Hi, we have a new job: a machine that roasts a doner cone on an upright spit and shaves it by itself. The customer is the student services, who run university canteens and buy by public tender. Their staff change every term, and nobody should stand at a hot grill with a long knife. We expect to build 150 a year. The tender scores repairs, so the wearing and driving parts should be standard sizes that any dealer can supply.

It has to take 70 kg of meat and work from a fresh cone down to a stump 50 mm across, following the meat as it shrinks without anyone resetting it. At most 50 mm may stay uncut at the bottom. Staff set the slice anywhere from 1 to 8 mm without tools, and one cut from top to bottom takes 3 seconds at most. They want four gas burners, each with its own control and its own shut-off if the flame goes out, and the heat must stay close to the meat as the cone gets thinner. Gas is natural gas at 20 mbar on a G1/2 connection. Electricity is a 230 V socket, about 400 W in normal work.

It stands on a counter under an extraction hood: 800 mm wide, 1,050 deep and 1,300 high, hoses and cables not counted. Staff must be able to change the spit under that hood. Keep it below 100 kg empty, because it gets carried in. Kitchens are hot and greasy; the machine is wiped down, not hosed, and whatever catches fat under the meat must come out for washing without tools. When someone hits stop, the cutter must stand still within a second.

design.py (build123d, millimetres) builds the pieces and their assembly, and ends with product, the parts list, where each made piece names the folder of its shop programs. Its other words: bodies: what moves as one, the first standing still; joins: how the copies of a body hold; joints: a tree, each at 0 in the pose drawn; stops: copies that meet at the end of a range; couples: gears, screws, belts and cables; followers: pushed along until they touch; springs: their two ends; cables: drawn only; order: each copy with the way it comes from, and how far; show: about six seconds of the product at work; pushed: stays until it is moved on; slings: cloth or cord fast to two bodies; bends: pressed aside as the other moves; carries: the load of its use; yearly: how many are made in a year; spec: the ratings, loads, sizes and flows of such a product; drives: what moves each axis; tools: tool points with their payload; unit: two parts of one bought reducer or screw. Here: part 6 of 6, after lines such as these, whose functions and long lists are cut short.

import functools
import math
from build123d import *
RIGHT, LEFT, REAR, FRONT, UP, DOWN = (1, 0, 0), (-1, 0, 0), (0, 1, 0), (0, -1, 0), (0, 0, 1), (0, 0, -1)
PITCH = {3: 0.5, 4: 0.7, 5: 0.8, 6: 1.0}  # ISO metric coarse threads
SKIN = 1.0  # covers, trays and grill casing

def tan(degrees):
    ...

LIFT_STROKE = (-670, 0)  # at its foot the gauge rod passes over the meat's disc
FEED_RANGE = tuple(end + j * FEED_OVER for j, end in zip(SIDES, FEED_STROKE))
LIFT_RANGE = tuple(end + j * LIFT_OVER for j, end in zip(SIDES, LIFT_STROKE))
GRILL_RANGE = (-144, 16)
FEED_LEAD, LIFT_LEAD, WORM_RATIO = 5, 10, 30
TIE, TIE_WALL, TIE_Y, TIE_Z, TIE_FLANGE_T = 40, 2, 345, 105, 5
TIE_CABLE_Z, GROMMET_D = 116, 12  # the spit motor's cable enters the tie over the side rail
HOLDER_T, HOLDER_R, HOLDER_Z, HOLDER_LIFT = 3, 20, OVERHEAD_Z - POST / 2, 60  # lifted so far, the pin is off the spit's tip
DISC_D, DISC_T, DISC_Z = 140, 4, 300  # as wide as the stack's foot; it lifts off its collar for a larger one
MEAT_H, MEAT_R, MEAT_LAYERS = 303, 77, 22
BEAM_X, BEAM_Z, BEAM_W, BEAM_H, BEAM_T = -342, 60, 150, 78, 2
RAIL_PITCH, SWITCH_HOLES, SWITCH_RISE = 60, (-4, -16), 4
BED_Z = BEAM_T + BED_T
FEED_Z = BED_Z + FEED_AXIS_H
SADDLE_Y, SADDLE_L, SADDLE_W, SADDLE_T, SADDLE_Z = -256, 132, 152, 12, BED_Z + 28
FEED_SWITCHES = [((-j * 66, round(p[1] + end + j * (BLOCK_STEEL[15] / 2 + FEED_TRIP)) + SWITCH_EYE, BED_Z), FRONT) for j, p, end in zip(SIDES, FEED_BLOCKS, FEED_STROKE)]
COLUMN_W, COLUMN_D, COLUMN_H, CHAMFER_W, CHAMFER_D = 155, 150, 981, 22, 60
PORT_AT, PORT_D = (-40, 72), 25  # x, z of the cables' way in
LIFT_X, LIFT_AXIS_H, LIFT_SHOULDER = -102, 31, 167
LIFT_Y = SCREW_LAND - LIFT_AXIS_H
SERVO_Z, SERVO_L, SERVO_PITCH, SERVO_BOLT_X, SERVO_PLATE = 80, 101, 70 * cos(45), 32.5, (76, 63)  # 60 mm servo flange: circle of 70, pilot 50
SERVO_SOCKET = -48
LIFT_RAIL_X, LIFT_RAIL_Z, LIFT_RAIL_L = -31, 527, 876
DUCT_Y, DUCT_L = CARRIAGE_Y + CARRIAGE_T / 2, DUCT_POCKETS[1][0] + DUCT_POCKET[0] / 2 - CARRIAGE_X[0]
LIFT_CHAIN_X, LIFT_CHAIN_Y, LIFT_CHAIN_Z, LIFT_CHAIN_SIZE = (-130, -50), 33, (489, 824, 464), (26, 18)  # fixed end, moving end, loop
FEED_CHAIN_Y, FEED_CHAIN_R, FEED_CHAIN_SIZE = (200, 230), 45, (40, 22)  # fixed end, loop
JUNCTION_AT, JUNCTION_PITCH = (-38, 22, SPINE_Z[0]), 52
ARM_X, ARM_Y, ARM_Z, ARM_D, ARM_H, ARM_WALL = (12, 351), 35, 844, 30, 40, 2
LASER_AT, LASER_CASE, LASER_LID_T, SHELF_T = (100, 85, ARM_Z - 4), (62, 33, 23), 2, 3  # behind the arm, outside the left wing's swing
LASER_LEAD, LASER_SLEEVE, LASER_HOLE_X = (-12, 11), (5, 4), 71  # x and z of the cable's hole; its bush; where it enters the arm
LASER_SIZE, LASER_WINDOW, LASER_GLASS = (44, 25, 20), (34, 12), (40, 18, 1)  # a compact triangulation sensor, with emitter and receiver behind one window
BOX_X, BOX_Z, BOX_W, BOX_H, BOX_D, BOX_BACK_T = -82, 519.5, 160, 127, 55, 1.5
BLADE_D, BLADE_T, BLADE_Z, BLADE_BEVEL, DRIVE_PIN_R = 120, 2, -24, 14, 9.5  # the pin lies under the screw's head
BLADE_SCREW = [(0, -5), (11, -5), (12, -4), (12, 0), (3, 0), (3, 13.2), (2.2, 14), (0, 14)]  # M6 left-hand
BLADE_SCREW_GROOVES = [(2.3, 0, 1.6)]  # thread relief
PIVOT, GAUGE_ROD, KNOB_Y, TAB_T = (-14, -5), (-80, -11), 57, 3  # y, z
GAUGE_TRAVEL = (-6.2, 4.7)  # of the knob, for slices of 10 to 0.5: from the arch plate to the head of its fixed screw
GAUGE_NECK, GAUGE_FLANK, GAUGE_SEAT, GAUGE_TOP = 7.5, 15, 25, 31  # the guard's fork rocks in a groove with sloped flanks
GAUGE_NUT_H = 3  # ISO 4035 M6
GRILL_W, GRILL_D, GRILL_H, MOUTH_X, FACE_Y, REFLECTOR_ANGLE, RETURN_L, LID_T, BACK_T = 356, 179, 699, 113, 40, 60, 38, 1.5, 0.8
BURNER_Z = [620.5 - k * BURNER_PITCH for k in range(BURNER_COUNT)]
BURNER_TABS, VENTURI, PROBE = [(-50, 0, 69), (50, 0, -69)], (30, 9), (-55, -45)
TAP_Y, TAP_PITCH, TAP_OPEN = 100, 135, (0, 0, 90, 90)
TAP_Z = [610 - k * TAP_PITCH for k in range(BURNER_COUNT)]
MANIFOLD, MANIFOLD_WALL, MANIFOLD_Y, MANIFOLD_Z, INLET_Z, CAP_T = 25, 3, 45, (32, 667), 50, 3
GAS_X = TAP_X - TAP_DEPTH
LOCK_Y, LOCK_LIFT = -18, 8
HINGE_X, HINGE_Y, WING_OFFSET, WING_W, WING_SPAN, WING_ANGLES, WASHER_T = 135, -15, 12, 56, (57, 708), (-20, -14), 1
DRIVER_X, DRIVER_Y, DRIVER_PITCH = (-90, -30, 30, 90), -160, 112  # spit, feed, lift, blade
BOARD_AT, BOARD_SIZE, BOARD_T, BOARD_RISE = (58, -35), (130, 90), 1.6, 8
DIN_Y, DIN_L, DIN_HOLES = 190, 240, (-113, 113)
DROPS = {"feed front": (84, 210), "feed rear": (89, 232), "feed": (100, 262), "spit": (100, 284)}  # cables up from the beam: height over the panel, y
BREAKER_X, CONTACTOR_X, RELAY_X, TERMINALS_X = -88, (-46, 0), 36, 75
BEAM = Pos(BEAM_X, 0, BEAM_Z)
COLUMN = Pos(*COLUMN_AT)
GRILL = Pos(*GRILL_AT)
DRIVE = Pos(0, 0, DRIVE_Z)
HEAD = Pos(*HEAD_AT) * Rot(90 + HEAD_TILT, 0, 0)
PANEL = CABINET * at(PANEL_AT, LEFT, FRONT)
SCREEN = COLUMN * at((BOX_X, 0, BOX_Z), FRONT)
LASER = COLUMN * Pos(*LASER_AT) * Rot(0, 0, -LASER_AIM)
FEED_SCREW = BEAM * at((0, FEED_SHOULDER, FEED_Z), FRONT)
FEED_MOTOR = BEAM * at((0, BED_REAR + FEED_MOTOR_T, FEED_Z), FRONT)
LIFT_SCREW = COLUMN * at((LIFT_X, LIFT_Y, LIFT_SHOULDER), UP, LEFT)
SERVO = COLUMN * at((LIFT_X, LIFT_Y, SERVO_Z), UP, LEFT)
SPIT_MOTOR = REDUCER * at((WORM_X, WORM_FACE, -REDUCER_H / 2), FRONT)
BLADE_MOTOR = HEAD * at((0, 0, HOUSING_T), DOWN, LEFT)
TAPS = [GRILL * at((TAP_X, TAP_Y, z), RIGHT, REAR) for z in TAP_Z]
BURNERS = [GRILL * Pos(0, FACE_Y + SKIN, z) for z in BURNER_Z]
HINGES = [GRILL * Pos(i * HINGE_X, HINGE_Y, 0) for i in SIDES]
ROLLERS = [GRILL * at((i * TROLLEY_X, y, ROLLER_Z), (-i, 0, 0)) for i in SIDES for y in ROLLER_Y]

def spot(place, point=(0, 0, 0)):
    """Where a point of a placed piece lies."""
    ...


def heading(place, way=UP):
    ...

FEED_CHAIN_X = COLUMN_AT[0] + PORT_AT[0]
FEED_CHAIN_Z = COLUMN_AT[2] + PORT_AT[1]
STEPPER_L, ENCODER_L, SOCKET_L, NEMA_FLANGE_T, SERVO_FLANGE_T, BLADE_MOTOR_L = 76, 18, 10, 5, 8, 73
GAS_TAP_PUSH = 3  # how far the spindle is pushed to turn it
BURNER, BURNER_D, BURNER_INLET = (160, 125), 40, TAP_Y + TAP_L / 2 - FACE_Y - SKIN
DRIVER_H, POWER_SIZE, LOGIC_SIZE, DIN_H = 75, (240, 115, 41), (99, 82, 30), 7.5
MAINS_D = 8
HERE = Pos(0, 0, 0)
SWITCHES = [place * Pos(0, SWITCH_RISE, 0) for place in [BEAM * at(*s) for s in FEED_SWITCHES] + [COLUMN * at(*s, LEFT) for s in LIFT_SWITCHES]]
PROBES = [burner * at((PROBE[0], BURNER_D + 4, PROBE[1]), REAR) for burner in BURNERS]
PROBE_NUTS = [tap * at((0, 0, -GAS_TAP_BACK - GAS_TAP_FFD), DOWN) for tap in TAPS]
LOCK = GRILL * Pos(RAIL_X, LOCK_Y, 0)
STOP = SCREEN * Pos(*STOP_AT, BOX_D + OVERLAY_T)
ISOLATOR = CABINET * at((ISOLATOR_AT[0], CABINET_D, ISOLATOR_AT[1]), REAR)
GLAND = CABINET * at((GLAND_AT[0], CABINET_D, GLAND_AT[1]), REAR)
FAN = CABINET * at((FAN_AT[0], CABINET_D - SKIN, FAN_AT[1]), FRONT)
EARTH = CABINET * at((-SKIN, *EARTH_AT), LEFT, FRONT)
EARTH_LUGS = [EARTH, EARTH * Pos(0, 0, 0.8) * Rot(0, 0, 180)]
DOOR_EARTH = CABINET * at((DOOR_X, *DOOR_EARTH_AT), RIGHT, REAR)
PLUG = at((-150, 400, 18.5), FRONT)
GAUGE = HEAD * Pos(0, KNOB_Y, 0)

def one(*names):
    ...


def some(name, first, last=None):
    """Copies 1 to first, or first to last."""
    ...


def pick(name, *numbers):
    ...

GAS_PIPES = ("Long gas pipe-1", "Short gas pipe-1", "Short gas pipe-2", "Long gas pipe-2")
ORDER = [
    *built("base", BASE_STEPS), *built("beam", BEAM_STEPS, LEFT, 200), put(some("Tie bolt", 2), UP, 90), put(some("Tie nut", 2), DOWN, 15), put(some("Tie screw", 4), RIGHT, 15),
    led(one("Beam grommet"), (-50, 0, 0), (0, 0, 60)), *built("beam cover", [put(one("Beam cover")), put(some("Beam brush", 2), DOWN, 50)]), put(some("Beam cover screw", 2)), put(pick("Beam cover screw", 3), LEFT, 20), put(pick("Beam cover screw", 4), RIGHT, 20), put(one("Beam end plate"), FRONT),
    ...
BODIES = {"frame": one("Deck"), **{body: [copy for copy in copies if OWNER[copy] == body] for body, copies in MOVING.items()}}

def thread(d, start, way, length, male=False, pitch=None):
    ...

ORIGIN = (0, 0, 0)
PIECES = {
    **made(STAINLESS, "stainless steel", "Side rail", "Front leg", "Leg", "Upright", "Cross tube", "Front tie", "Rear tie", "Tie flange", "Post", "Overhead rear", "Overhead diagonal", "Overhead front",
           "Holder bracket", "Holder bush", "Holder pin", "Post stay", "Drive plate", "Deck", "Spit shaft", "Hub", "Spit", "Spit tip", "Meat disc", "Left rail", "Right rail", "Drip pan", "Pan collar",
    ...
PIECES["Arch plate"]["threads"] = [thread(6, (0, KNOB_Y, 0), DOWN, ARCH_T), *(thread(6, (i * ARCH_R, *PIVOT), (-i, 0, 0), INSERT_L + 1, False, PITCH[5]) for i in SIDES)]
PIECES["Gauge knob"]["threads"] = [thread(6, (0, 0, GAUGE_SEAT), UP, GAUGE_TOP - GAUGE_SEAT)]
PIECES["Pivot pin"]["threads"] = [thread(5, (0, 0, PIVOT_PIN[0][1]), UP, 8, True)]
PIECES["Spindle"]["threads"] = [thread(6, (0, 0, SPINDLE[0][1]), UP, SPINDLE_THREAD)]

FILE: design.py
PIECES["Blade screw"]["threads"] = [thread(6, (0, 0, BLADE_SCREW[-1][1]), DOWN, BLADE_SCREW[-1][1] - BLADE_SCREW_GROOVES[0][2], True)]


def joined(how, base, *copies):
    return [[copy, base, how] for copy in copies]


def chained(how, *names):
    return [[a, b, how] for a, b in zip(one(*names), one(*names[1:]))]


JOINS = [
    # TIG welds
    *joined("weld", "Side rail-1", "Front leg-1", *some("Leg", 2), *some("Upright", 3), *some("Cross tube", 2), "Rear tie-1"),
    *joined("weld", "Side rail-2", "Front leg-2", *some("Leg", 3, 4), *some("Upright", 4, 6), *some("Cross tube", 2)),
    *joined("weld", "Cross tube-3", "Upright-1", "Upright-4", "Drive plate-1"), *joined("weld", "Cross tube-4", "Upright-2", "Upright-5", "Drive plate-1"),
    *joined("weld", "Deck-1", *some("Upright", 6), *some("Cross tube", 3, 4)), *chained("weld", "Leg", "Front tie"), *joined("weld", "Front tie-1", *some("Tie sleeve", 2)),
    *chained("weld", "Tie flange", "Rear tie", "Post", "Overhead rear", "Overhead diagonal", "Overhead front", "Holder bracket", "Holder bush"), *chained("weld", "Post", "Post stay"),
    *joined("weld", "Tray-1", *one("Tray front", "Tray back"), *some("Tray catch", 2)), *joined("weld", "Drip pan-1", *one("Pan back", "Pan collar")),  # tight all round, and ground smooth
    *joined("weld", "Cabinet-1", *one("Cabinet floor", "Cabinet roof"), *some("Cabinet sill", 2)), ["Cabinet sill-1", "Cabinet floor-1", "weld"], ["Cabinet sill-2", "Cabinet roof-1", "weld"],
    *joined("weld", "Deck-1", *some("Tray catch", 3, 4)), *joined("weld", "Spit-1", *one("Spit tip", "Disc collar")), *joined("weld", "Beam channel-1", *some("Foot nut", 2)),
    *joined("weld", "Arm-1", *one("Arm cap", "Arm end", "Laser shelf", "Right head cheek", "Left head cheek"), *some("Root gusset", 2)), *joined("weld", "Arm root-1", *some("Root gusset", 2)),
    *chained("weld", "Right head cheek", "Chin plate", "Left head cheek"), *chained("weld", "Guard", "Guard tab"),
    *chained("weld", "Trolley", "Left grill side", "Grill lid", "Right grill side", "Trolley"), *joined("weld", "Manifold-1", *some("Manifold cap", 2), *some("Tap boss", 4), "Gas inlet-1"),
    # self-clinching parts, plugs, bearings and seals
    *joined("press", "Deck-1", *some("Deck clinch nut", 6)), *joined("press", "Beam channel-1", *some("Beam clinch nut", 8)), *joined("press", "Front cover-1", *some("Column clinch nut", 4)),
    *joined("press", "Rear cover-1", *some("Column clinch nut", 5, 7)), *joined("press", "Screen box-1", *some("Display stud", 4)), *joined("press", "Burner panel-1", *some("Burner stud", 8)),
    *joined("press", "Left grill side-1", *pick("Grill clinch nut", 1, 2, 3, 7, 8, 9)), *joined("press", "Right grill side-1", *pick("Grill clinch nut", 4, 5, 6, 10, 11, 12)),
    *joined("press", "Cabinet-1", *some("Cabinet clinch nut", 6), *some("Panel standoff", 4), "Earth stud-1"), *joined("press", "Cabinet floor-1", *some("Cabinet clinch nut", 7, 8)),
    *joined("press", "Mounting panel-1", *some("Board standoff", 4), *some("Panel clinch nut", 10)),
    *joined("press", "Post stay-1", *some("Stay clinch nut", 2)), *joined("press", "Chain bracket-1", *some("Bracket clinch nut", 2)), *joined("press", "Screen back-1", *some("Screen clinch nut", 4)),
    *joined("crimp", "Front leg-1", *some("Grille nut", 2)), *joined("crimp", "Front leg-2", *some("Grille nut", 3, 4)),
    *([plug, end, "press"] for plug, end in zip(some("Tube plug", 8), ("Front leg-1", "Leg-1", "Leg-2", "Front leg-2", "Leg-3", "Leg-4", "Side rail-1", "Side rail-2"))),
    *joined("press", "Spit shaft-1", *one("Taper bearing cone", "Spit bearing inner")), *joined("press", "Spit housing-1", *one("Spit seal", "Taper bearing cup", "Spit bearing outer")),
    *chained("press", "Arch plate", "Spindle seal"), *chained("press", "Blade hub", "Drive pin"), *chained("press", "Holder pin", "Spit tip bush"), *chained("press", "Laser case", "Laser cable bush"),
    ["Laser cable bush-2", "Arm-1", "press"], *([f"Manifold clinch nut-{k}", f"Manifold cap-{k}", "press"] for k in (1, 2)),
    *joined("press", "Feed bed-1", *some("Dowel", 4)), *joined("press", "Spine-1", *some("Dowel", 5, 6)), *joined("press", "Lift carriage-1", *some("Dowel", 7, 8)),
    *joined("press", "Feed carriage-1", *pick("Dowel", 9, 10, 13, 14)), *joined("press", "Column foot-1", *pick("Dowel", 11, 12, 15, 16)),
    *([f"Union nut-{2 * k - j}", pipe, "crimp"] for k, pipe in enumerate(GAS_PIPES, 1) for j in (0, 1)),  # it is the olive under each nut that bites the tube
    *([nut, boss, "crimp"] for nut, boss in zip(some("Union nut", 9, 12), some("Tap boss", 4))),
    *joined("snap", "DIN rail-1", *one("Circuit breaker", "Safety relay", "Power terminals"), *some("Contactor", 2)),
    *chained("glue", "Screen box", "Screen overlay"), *chained("glue", "Rear cover", "Lip strip"), *chained("glue", "Spine", "Spine cable bush"), *chained("glue", "Arm root", "Arm cable bush"),
    *joined("glue", "Beam cover-1", *some("Beam brush", 2)), *joined("glue", "Cabinet-1", *one("Door seal", "Chain wiper")), *chained("glue", "Screen box", "Display seal"), *chained("glue", "Laser case", "Laser window"),
    # disc, hub, pan, tray and insert lift out for washing, with no tool
    *chained("rests", "Drip pan", "Deck"), *joined("rests", "Side rail-1", "Tray-1"), *joined("rests", "Side rail-2", "Tray-1"), *chained("rests", "Tray insert", "Tray"),
    ["Tongs-1", "Tray insert-1", "rests"], ["Tongs-1", "Tray-1", "rests"], *chained("rests", "Meat stack", "Meat disc", "Disc collar"), *chained("rests", "Hub", "Spit shaft"),
]


def joint(name, kind, on, place, travel=None, way=UP, moves=None, **more):
    return {"name": name, "type": kind, "on": on, "moves": moves or name, "at": spot(place), "axis": heading(place, way), **({"range": list(travel)} if travel else {}), **more}


WING_SWING = ((-122, 30), (-30, 82))  # left and right wing, from straight ahead: from the meat to the casing, or to the lock

JOINTS = [
    joint("feed", "slide", "frame", BEAM * Pos(0, SADDLE_Y, FEED_Z), FEED_RANGE, REAR, "column"),
    joint("lift", "slide", "column", COLUMN * Pos(LIFT_RAIL_X, LIFT_Y, ARM_Z), LIFT_RANGE, UP, "arm"),
    joint("blade", "hinge", "arm", HEAD),
    joint("spit", "hinge", "frame", DRIVE),
    joint("feed screw", "hinge", "frame", FEED_SCREW, way=DOWN),
    joint("lift screw", "hinge", "column", LIFT_SCREW),
    joint("worm", "hinge", "frame", SPIT_MOTOR),
    joint("gauge knob", "screw", "arm", GAUGE, [360 * s / PITCH[6] for s in GAUGE_TRAVEL], pitch=PITCH[6]),
    joint("guard", "hinge", "arm", HEAD * Pos(0, *PIVOT), (-6, 4), RIGHT),
    joint("stop button", "slide", "column", STOP, (0, 4), DOWN),
    joint("holder pin", "slide", "frame", Pos(0, 0, HOLDER_Z), (0, HOLDER_LIFT), comes_out=True),
    joint("grill", "slide", "frame", GRILL, GRILL_RANGE, REAR, after={"grill lock": LOCK_LIFT}, holds_by=["Grill lock plunger-1", "Right rail-1"]),
    joint("grill lock", "slide", "grill", LOCK, (0, LOCK_LIFT)),
    joint("left wing", "hinge", "grill", HINGES[0], [a - WING_ANGLES[0] for a in WING_SWING[0]], holds_by=["Wing spring washer-1", "Left wing-1"]),
    joint("right wing", "hinge", "grill", HINGES[1], [a - WING_ANGLES[1] for a in WING_SWING[1]], holds_by=["Wing spring washer-3", "Right wing-1"]),
    *(joint(f"roller {k}", "hinge", "grill", place) for k, place in enumerate(ROLLERS, 1)),
    *(joint(f"gas knob {k}", "slide", f"gas tap {k}", place, (0, GAS_TAP_PUSH), DOWN) for k, place in enumerate(TAPS, 1)),  # a spring in the tap brings it out
    *(joint(f"gas tap {k}", "hinge", "grill", place, (-angle, 210 - angle), holds_by=[f"Gas tap plug-{k}", f"Gas tap-{k}"]) for k, (place, angle) in enumerate(zip(TAPS, TAP_OPEN), 1)),
]


# ======== Cables
def on(body, frame, *points):
    return [(body, Vector(spot(frame, p))) for p in points]


def cable(d, finish, *legs):
    """A cable along straight legs, whose corners are rounded to 3.2 diameters; a corner with a third entry has that radius."""
    stops = [stop for leg in legs for stop in leg]
    ways = [(b[1] - a[1]).normalized() for a, b in zip(stops, stops[1:])]
    through = [(*stops[0][:2], ways[0])]
    for (body, corner, *radius), before, after in zip(stops[1:], ways, ways[1:]):
        back = (radius[0] if radius else 3.2 * d) * tan(before.get_angle(after) / 2)
        for point, way in ((corner - before * back, before), (corner + after * back, after)):
            if (point - through[-1][1]).length > 0.5:
                through.append((body, point, way))
    through.append((*stops[-1][:2], ways[-1]))
    return {"d": d, "finish": finish, "through": [[body, [round(v, 2) for v in point], [round(v, 4) for v in way]] for body, point, way in through]}


def jumper(d, finish, a, b, level):
    """A cable on the panel, arched from one terminal to another."""
    return cable(d, finish, on("frame", PANEL, a, (*a[:2], level), (*b[:2], level), b))


def into_column(terminal, level, lane, dx):
    """From a terminal on the panel down the cabinet, through the feed chain and the spine."""
    x, low, loop = FEED_CHAIN_X + dx, FEED_CHAIN_Z - 2 * FEED_CHAIN_R, FEED_CHAIN_Y[1] + FEED_CHAIN_R
    top = spot(PANEL, (*terminal[:2], level))
    return (on("frame", PANEL, terminal) + on("frame", HERE, top, (top[0], top[1], low + 160), (top[0], lane, low + 60), (top[0], lane, low), (x, lane, low), (x, FEED_CHAIN_Y[0], low))
            + [("frame", Vector(x, loop, low), FEED_CHAIN_R), ("frame", Vector(x, loop, FEED_CHAIN_Z), FEED_CHAIN_R)] + on("column", COLUMN, (PORT_AT[0] + dx, COLUMN_D, PORT_AT[1])))


def up_to_arm(y):
    """Through the lift chain."""
    (left, right), (fixed, moving, loop) = LIFT_CHAIN_X, LIFT_CHAIN_Z
    r = (right - left) / 2
    return on("column", COLUMN, (left, y, fixed)) + [("column", Vector(spot(COLUMN, (x, y, loop - r))), r) for x in (left, right)] + on("arm", COLUMN, (right, y, moving))


def from_beam(name, terminal):
    """Up from the beam through a grommet in the cabinet's floor, to a terminal on the panel."""
    level, y = DROPS[name]
    top = spot(PANEL, (*terminal[:2], level))
    return on("frame", HERE, (top[0], y, BEAM_Z + BEAM_H + 30), (top[0], top[1], BEAM_Z + BEAM_H + 150), top) + on("frame", PANEL, terminal)


BLACK, GREY, RED, GREEN = "black rubber", "grey plastic", "red plastic", "green plastic"
BOARD_TOP = BOARD_RISE + BOARD_T
# The board's plugs, in its own frame
PLUGS = {"supply": (-56, 22), "relay": (-56, -8), "column": (56, 8), "feed front": (56, -18), "feed rear": (56, -29), "fan": (30, 37), "sense": (8, 37), "spit": (-42, -37), "feed": (-16, -37), "lift": (10, -37), "blade": (36, -37)}
PLUG_AT = {name: (BOARD_AT[0] + x, BOARD_AT[1] + y, BOARD_TOP) for name, (x, y) in PLUGS.items()}
DRIVER_AT = {name: [(x - 5, DRIVER_Y + dy, DRIVER_H) for dy in (40, 20, -10)] for name, x in zip(("spit", "feed", "lift", "blade"), DRIVER_X)}  # signals, 48 V, motor
BLADE_CABLE_Z, LASER_CABLE_Z = ARM_Z + 1.6, (ARM_Z - 3, LASER_AT[2] + LASER_LEAD[1])  # the laser's lies under the blade's in the duct, and rises past it in the arm
JUNCTION_TOP = JUNCTION_AT[2] + 16
DROP_AT = {name: (spot(PANEL, (0, 0, level))[0], y) for name, (level, y) in DROPS.items()}
CHAIN_TOP = LIFT_CHAIN_Z[0] + 40

# Supply rails
#   230 V 2 A, 4.5 A peak: plug, gland, isolator, 10 A breaker, both supplies. Earth goes from the isolator's terminal to the cabinet's stud and on to the door,
#     and in the three-core leads to both supplies. Frame and beam are bolted to the cabinet, bare; column and arm carry only 48 V and are earthed by the motor cables' cores.
#   48 V 21 A: drive supply, two contactors in series, power terminals, four drives. With lift (300 W) and blade (270 W) both at their peak, at 80%, and both steppers on (100 W), it gives 17 A.
#   24 V 2.2 A: logic supply, controller board and its 2 A fuse; from there screen, safety relay, contactor coils, brake (0.3 A), switches, laser and fan.
# Consumers; the currents are those in the windings
#   spit stepper, 2.8 A: stepper driver, cable 4 x 0.75 through the beam and the rear tie
#   feed stepper, 2.8 A, and encoder: feed driver, hybrid cable. Its peak is only for starting from park: at work the driver's torque limit is the rated 300 N,
#     which the spit bears, and a head that is held back by 0.5 drops its ready line
#   lift servo, 6 A and 18 A peak, encoder and brake: servo drive and the board's brake output, hybrid cable through the feed chain
#   blade motor, 3.5 A and 8 A peak, Hall sensors: blade drive, hybrid cable through both chains, the carriage's duct and the arm
#   screen, stop button, lift switches and laser: each its plug on the column terminals, 14-core cable through the feed chain to the board
#   feed switches, fan and the 48 V sense lead: their own plugs on the board
# Each drive holds a ready line of its own high, so a dead or unplugged one reads as a fault. The brake is released only while the servo's line is high, whatever the firmware does.
# The stop button's two contacts pass over the board to the safety relay. It takes away the brake's 24 V and the drives' enable at once, so the blade is braked (0.15 s),
#   and drops both contactors 0.5 s later. Their mirror contacts lie in its reset loop, with the board's potential-free reset contact: a welded one prevents the next start.
CABLES = [
    cable(MAINS_D, BLACK, on("frame", PLUG, ORIGIN, (0, 0, -55)), on("frame", GLAND, (0, 179.5, 55), (0, 0, 55), (0, 0, -45)), on("frame", ISOLATOR, (-5, 120, -45), (0, 60, -30), (0, 22, -30))),
    cable(3, GREEN, on("frame", ISOLATOR, (-14, 22, -40), (-14, 70, -40)), on("frame", EARTH, (50, 0, 113), (50, 0, 4), (18, 0, 2))),
    cable(3, GREEN, on("frame", EARTH_LUGS[1], (18, 0, 2), (28, 0, 2), (28, 0, 60), (28, -20, 90)), on("frame", DOOR_EARTH, (38, 0, 25), (38, 0, 2), (18, 0, 2))),
    cable(5, BLACK, on("frame", ISOLATOR, (0, -22, -38), (0, -60, -38)), on("frame", PANEL, (-85, 40, 105), (BREAKER_X, DIN_Y + 33, 105), (BREAKER_X, DIN_Y + 33, 63))),
    jumper(5, BLACK, (BREAKER_X - 8, DIN_Y - 33, 63), (-108, 50, POWER_SIZE[2]), 84),
    jumper(5, BLACK, (BREAKER_X + 8, DIN_Y - 33, 63), (-62, -3, LOGIC_SIZE[2]), 84),
    jumper(6, RED, (-50, 110, POWER_SIZE[2]), (CONTACTOR_X[0] - 10, DIN_Y - 31, 63), 94),
    jumper(6, RED, (CONTACTOR_X[0] - 10, DIN_Y + 31, 63), (CONTACTOR_X[1] - 10, DIN_Y + 31, 63), 88),
    jumper(6, RED, (CONTACTOR_X[1] - 10, DIN_Y - 31, 63), (TERMINALS_X, DIN_Y + 29, 38), 108),
    *(jumper(5, RED, (TERMINALS_X - 18 + 12 * k, DIN_Y - 29, 38), DRIVER_AT[name][1], 96) for k, name in enumerate(DRIVER_AT)),
    *(jumper(4, GREY, PLUG_AT[name], DRIVER_AT[name][0], 90) for name in DRIVER_AT),
    jumper(4, RED, (-30, -45, LOGIC_SIZE[2]), PLUG_AT["supply"], 50),
    jumper(3, RED, (TERMINALS_X - 12, DIN_Y - 29, 38), PLUG_AT["sense"], 56),
    jumper(5, GREY, PLUG_AT["relay"], (RELAY_X, DIN_Y - 33, 83), 106),
    *(jumper(4, GREY, (RELAY_X + dx, DIN_Y + 33, 83), (x + 10, DIN_Y + 31, 63), level) for x, dx, level in zip(CONTACTOR_X, (6, 0), (118, 100))),
    cable(3, BLACK, on("frame", PANEL, PLUG_AT["fan"], (*PLUG_AT["fan"][:2], 66), (-60, 60, 66)), on("frame", FAN, (35, -20, 50), (35, -20, 25))),
    cable(6, GREY, on("frame", FEED_MOTOR, (0, 0, -STEPPER_L - ENCODER_L - SOCKET_L), (0, 0, -STEPPER_L - 45)), on("frame", HERE, (*DROP_AT["feed"], BEAM_Z + FEED_Z)), from_beam("feed", DRIVER_AT["feed"][2])),
    cable(6, GREY, on("frame", SPIT_MOTOR, (0, 0, -STEPPER_L - SOCKET_L), (0, 0, -STEPPER_L - 50)), on("frame", HERE, (-130, TIE_Y, TIE_CABLE_Z), (-208, TIE_Y, TIE_CABLE_Z), (-248, TIE_Y, TIE_Z), (-300, TIE_Y, TIE_Z), (*DROP_AT["spit"], TIE_Z)),
          from_beam("spit", DRIVER_AT["spit"][2])),
    *(cable(3, GREY, on("frame", place, (0, 4, -20)), on("frame", HERE, (BEAM_X + x, DROP_AT[name][1], z), (*DROP_AT[name], z)), from_beam(name, PLUG_AT[name]))
      for place, ((x, _, _), _), name in zip(SWITCHES, FEED_SWITCHES, DROPS) for z in [BEAM_Z + BED_Z + SWITCH_RISE + 4]),
    cable(7.5, "orange plastic", into_column(DRIVER_AT["lift"][2], 104, 146, -7.5), on("column", COLUMN, (PORT_AT[0] - 7.5, 14, PORT_AT[1]), (LIFT_X, 14, SERVO_Z + SERVO_SOCKET)), on("column", SERVO, (0, 38, SERVO_SOCKET))),
    cable(6, BLACK, into_column(DRIVER_AT["blade"][2], 113, 136, 0), on("column", COLUMN, (PORT_AT[0], 10, PORT_AT[1]), (PORT_AT[0], 10, 300), (-85, 10, 420), (-85, 10, CHAIN_TOP + 20), (LIFT_CHAIN_X[0], 29, CHAIN_TOP + 20)), up_to_arm(29),
          on("arm", COLUMN, *((x, y, BLADE_CABLE_Z) for x, y in ((LIFT_CHAIN_X[1], 29), (-46, DUCT_Y), (22.5, DUCT_Y), (28, ARM_Y), (70, ARM_Y)))), on("arm", BLADE_MOTOR, (60, -34, -12), (6, -34, -12))),
    cable(6.5, GREY, into_column(PLUG_AT["column"], 122, 127, 7), on("column", COLUMN, (PORT_AT[0] + 7, 26, PORT_AT[1]), (PORT_AT[0] + 7, 26, JUNCTION_TOP))),
    cable(4, GREY, on("column", COLUMN, (-24, 15, JUNCTION_TOP), (-24, 15, 420), (BOX_X + 32, 15, 465), (BOX_X + 32, 15, BOX_Z - 17)), on("column", SCREEN, (32, -17, BOX_D - SKIN - 16))),
    *(cable(2.5, RED, on("column", COLUMN, (-19, y, JUNCTION_TOP), (-19, y, 420), (BOX_X + x, y, 462), (BOX_X + x, y, BOX_Z + z)), on("column", SCREEN, (x, z, 11)), on("column", STOP, (*tag, -44.5), (*tag, -34)))
      for x, y, z, tag in ((39, 13, -21, (4.4, 6.7)), (36, 16, -24, (-4.4, -6.7)))),
    cable(3, BLACK, on("column", COLUMN, (-56, 16, JUNCTION_TOP), (-56, 16, 42), (-56, 7, 90), (-95, 16, 200), (-95, 16, CHAIN_TOP), (LIFT_CHAIN_X[0], 37, CHAIN_TOP)), up_to_arm(37),
          on("arm", COLUMN, *((x, y, LASER_CABLE_Z[0]) for x, y in ((LIFT_CHAIN_X[1], 37), (-42, DUCT_Y), (21, DUCT_Y), (26, 41), (36, 41))), (54, 41, LASER_CABLE_Z[1]), (LASER_HOLE_X, 38, LASER_CABLE_Z[1])),
          on("arm", LASER, *((LASER_LEAD[0], y, LASER_LEAD[1]) for y in (-35, -LASER_SIZE[1] / 2)))),
    cable(3, GREY, on("column", SWITCHES[2], (0, 4, -20), (0, 4, -45)), on("column", COLUMN, (-57, 29, 45), (-57, 29, JUNCTION_TOP))),
    cable(3, GREY, on("column", SWITCHES[3], (0, 4, -20), (0, 4, -32), (0, -2.4, -60)), on("column", COLUMN, (-58, 103.4, 170), (-58, 84, 135), (-58, 84, 55), (-51, 29, 40), (-51, 29, JUNCTION_TOP))),
    *(cable(2.5, "copper", on("grill", probe, (0, 0, 4)), on("grill", GRILL, (PROBE[0], TAP_Y, b + PROBE[1]), (80, TAP_Y, b + PROBE[1]), (80, TAP_Y, z)), on("grill", nut, (0, 0, 5)))
      for probe, nut, b, z in zip(PROBES, PROBE_NUTS, BURNER_Z, TAP_Z)),
]

BLADE_EDGE = spot(HEAD, (0, -BLADE_D / 2, BLADE_Z - BLADE_T))
CUT_FEED = -MEAT_R - 1 - BLADE_EDGE[1]

product = {
    "name": "Doner cutting robot with four gas burners",
    "yearly": 150,
    "pieces": PIECES,
    "bodies": BODIES,
    "joins": JOINS,
    "joints": JOINTS,
    "stops": [
        {"joint": "feed", "at": FEED_RANGE[0], "between": ["Feed nut-1", "Buffer-2"]}, {"joint": "feed", "at": FEED_RANGE[1], "between": ["Feed carriage-1", "Buffer-1"]},
        {"joint": "lift", "at": LIFT_RANGE[0], "between": ["Lift carriage-1", "Buffer-3"]}, {"joint": "lift", "at": LIFT_RANGE[1], "between": ["Lift nut-1", "Buffer-4"]},
        *({"joint": "gauge knob", "at": 360 * end / PITCH[6], "between": ["Gauge knob-1", stop]} for end, stop in zip(GAUGE_TRAVEL, one("Arch plate", "Gauge screw"))),
    ],
    "couples": [
        {"follows": "feed screw", "drive": "feed", "ratio": -360 / FEED_LEAD, "between": ["Feed screw-1", "Feed nut-1"], "unit": True},
        {"follows": "lift screw", "drive": "lift", "ratio": -360 / LIFT_LEAD, "between": ["Lift screw-1", "Lift nut-1"], "unit": True},
        {"follows": "worm", "drive": "spit", "ratio": WORM_RATIO, "between": ["Reducer worm-1", "Reducer wheel-1"], "unit": True},
    ],
    "followers": [{"joint": "guard", "between": ["Guard tab-1", "Gauge knob-1"], "pushed": True}],
    "springs": [{"copy": "Gauge spring-1", "from": ["arm", spot(GAUGE, (0, 0, GAUGE_NUT_H))], "to": ["gauge knob", spot(GAUGE, (0, 0, GAUGE_SEAT))]}],
    "bends": [["Lip strip-1", "Lift carriage-1"],
              *([f"Beam brush-{k + 1}", copy] for k in (0, 1) for copy in one("Feed carriage") + some("Cheek screw", 6 * k + 1, 6 * k + 3) + some("Dowel", 4 * k + 9, 4 * k + 10))],
    "slings": [["Feed chain-1", "frame", "column"], ["Lift chain-1", "column", "arm"]],
    "drives": [
        {"joint": "feed", "by": ["Feed motor-1", "Feed motor shaft-1"], "rated": 300, "peak": 900, "speed": 50},
        {"joint": "lift", "by": ["Lift servo-1", "Lift servo shaft-1"], "rated": 360, "peak": 1000, "speed": 300, "brake": True},
        {"joint": "blade", "by": ["Blade motor-1", "Blade motor shaft-1"], "rated": 0.37, "peak": 0.85, "speed": 18000},
        {"joint": "spit", "by": ["Spit motor-1", "Spit motor shaft-1"], "rated": 15, "peak": 20, "speed": 60},
    ],
    "tools": [{"on": "Head housing-1", "at": BLADE_EDGE, "payload_kg": 2}, {"on": "Meat disc-1", "at": [0, 0, DISC_Z + MEAT_H], "payload_kg": 70}],
    "carries": [{"on": ["Meat disc-1"], "newtons": 700}],
    "cables": CABLES,
    "order": ORDER,
    "show": [
        {"move": {"lift": -395, "blade": 360, "spit": 45}, "seconds": 1.4},
        {"move": {"feed": CUT_FEED, "blade": 720}, "seconds": 1},
        {"move": {"lift": LIFT_STROKE[0], "blade": 1440}, "seconds": 1.2, "steady": True},
        {"move": {"feed": CUT_FEED - 25, "lift": -395, "spit": 90, "blade": 1800}, "seconds": 0.9},
        {"move": {"feed": CUT_FEED, "blade": 2160}, "seconds": 0.5},
        {"move": {"lift": LIFT_STROKE[0], "blade": 2880}, "seconds": 1.2, "steady": True},
        {"move": {"feed": 0, "lift": 0, "spit": 180, "blade": 3240}, "seconds": 2},
    ],
    "spec": {
        "grams": 75000,
        "size": [710, 920, 1150], "volts": 230, "watts": 400,
        "mates": [["Gas inlet-1", "G1/2"]],
        "hot": {**dict.fromkeys(some("Burner plaque", 4), 850), **dict.fromkeys(some("Burner mesh", 4), 700), **dict.fromkeys(some("Gas jet", 4), 120), **dict.fromkeys(some("Burner", 4) + one("Burner panel"), 300)},
        "flows": [{"of": "natural gas", "bar": 0.02, "in": spot(GRILL, (GAS_X, GRILL_D + 32, INLET_Z)), "out": spot(BURNERS[0], (VENTURI[0], BURNER_D + 32, VENTURI[1])), "bore": 2.5,
                   "open": {"gas tap 1": 90, "gas tap 3": -90, "gas tap 4": -90}, "shut": {"gas tap 1": 0, "gas tap 3": -90, "gas tap 4": -90}}],
    },
}
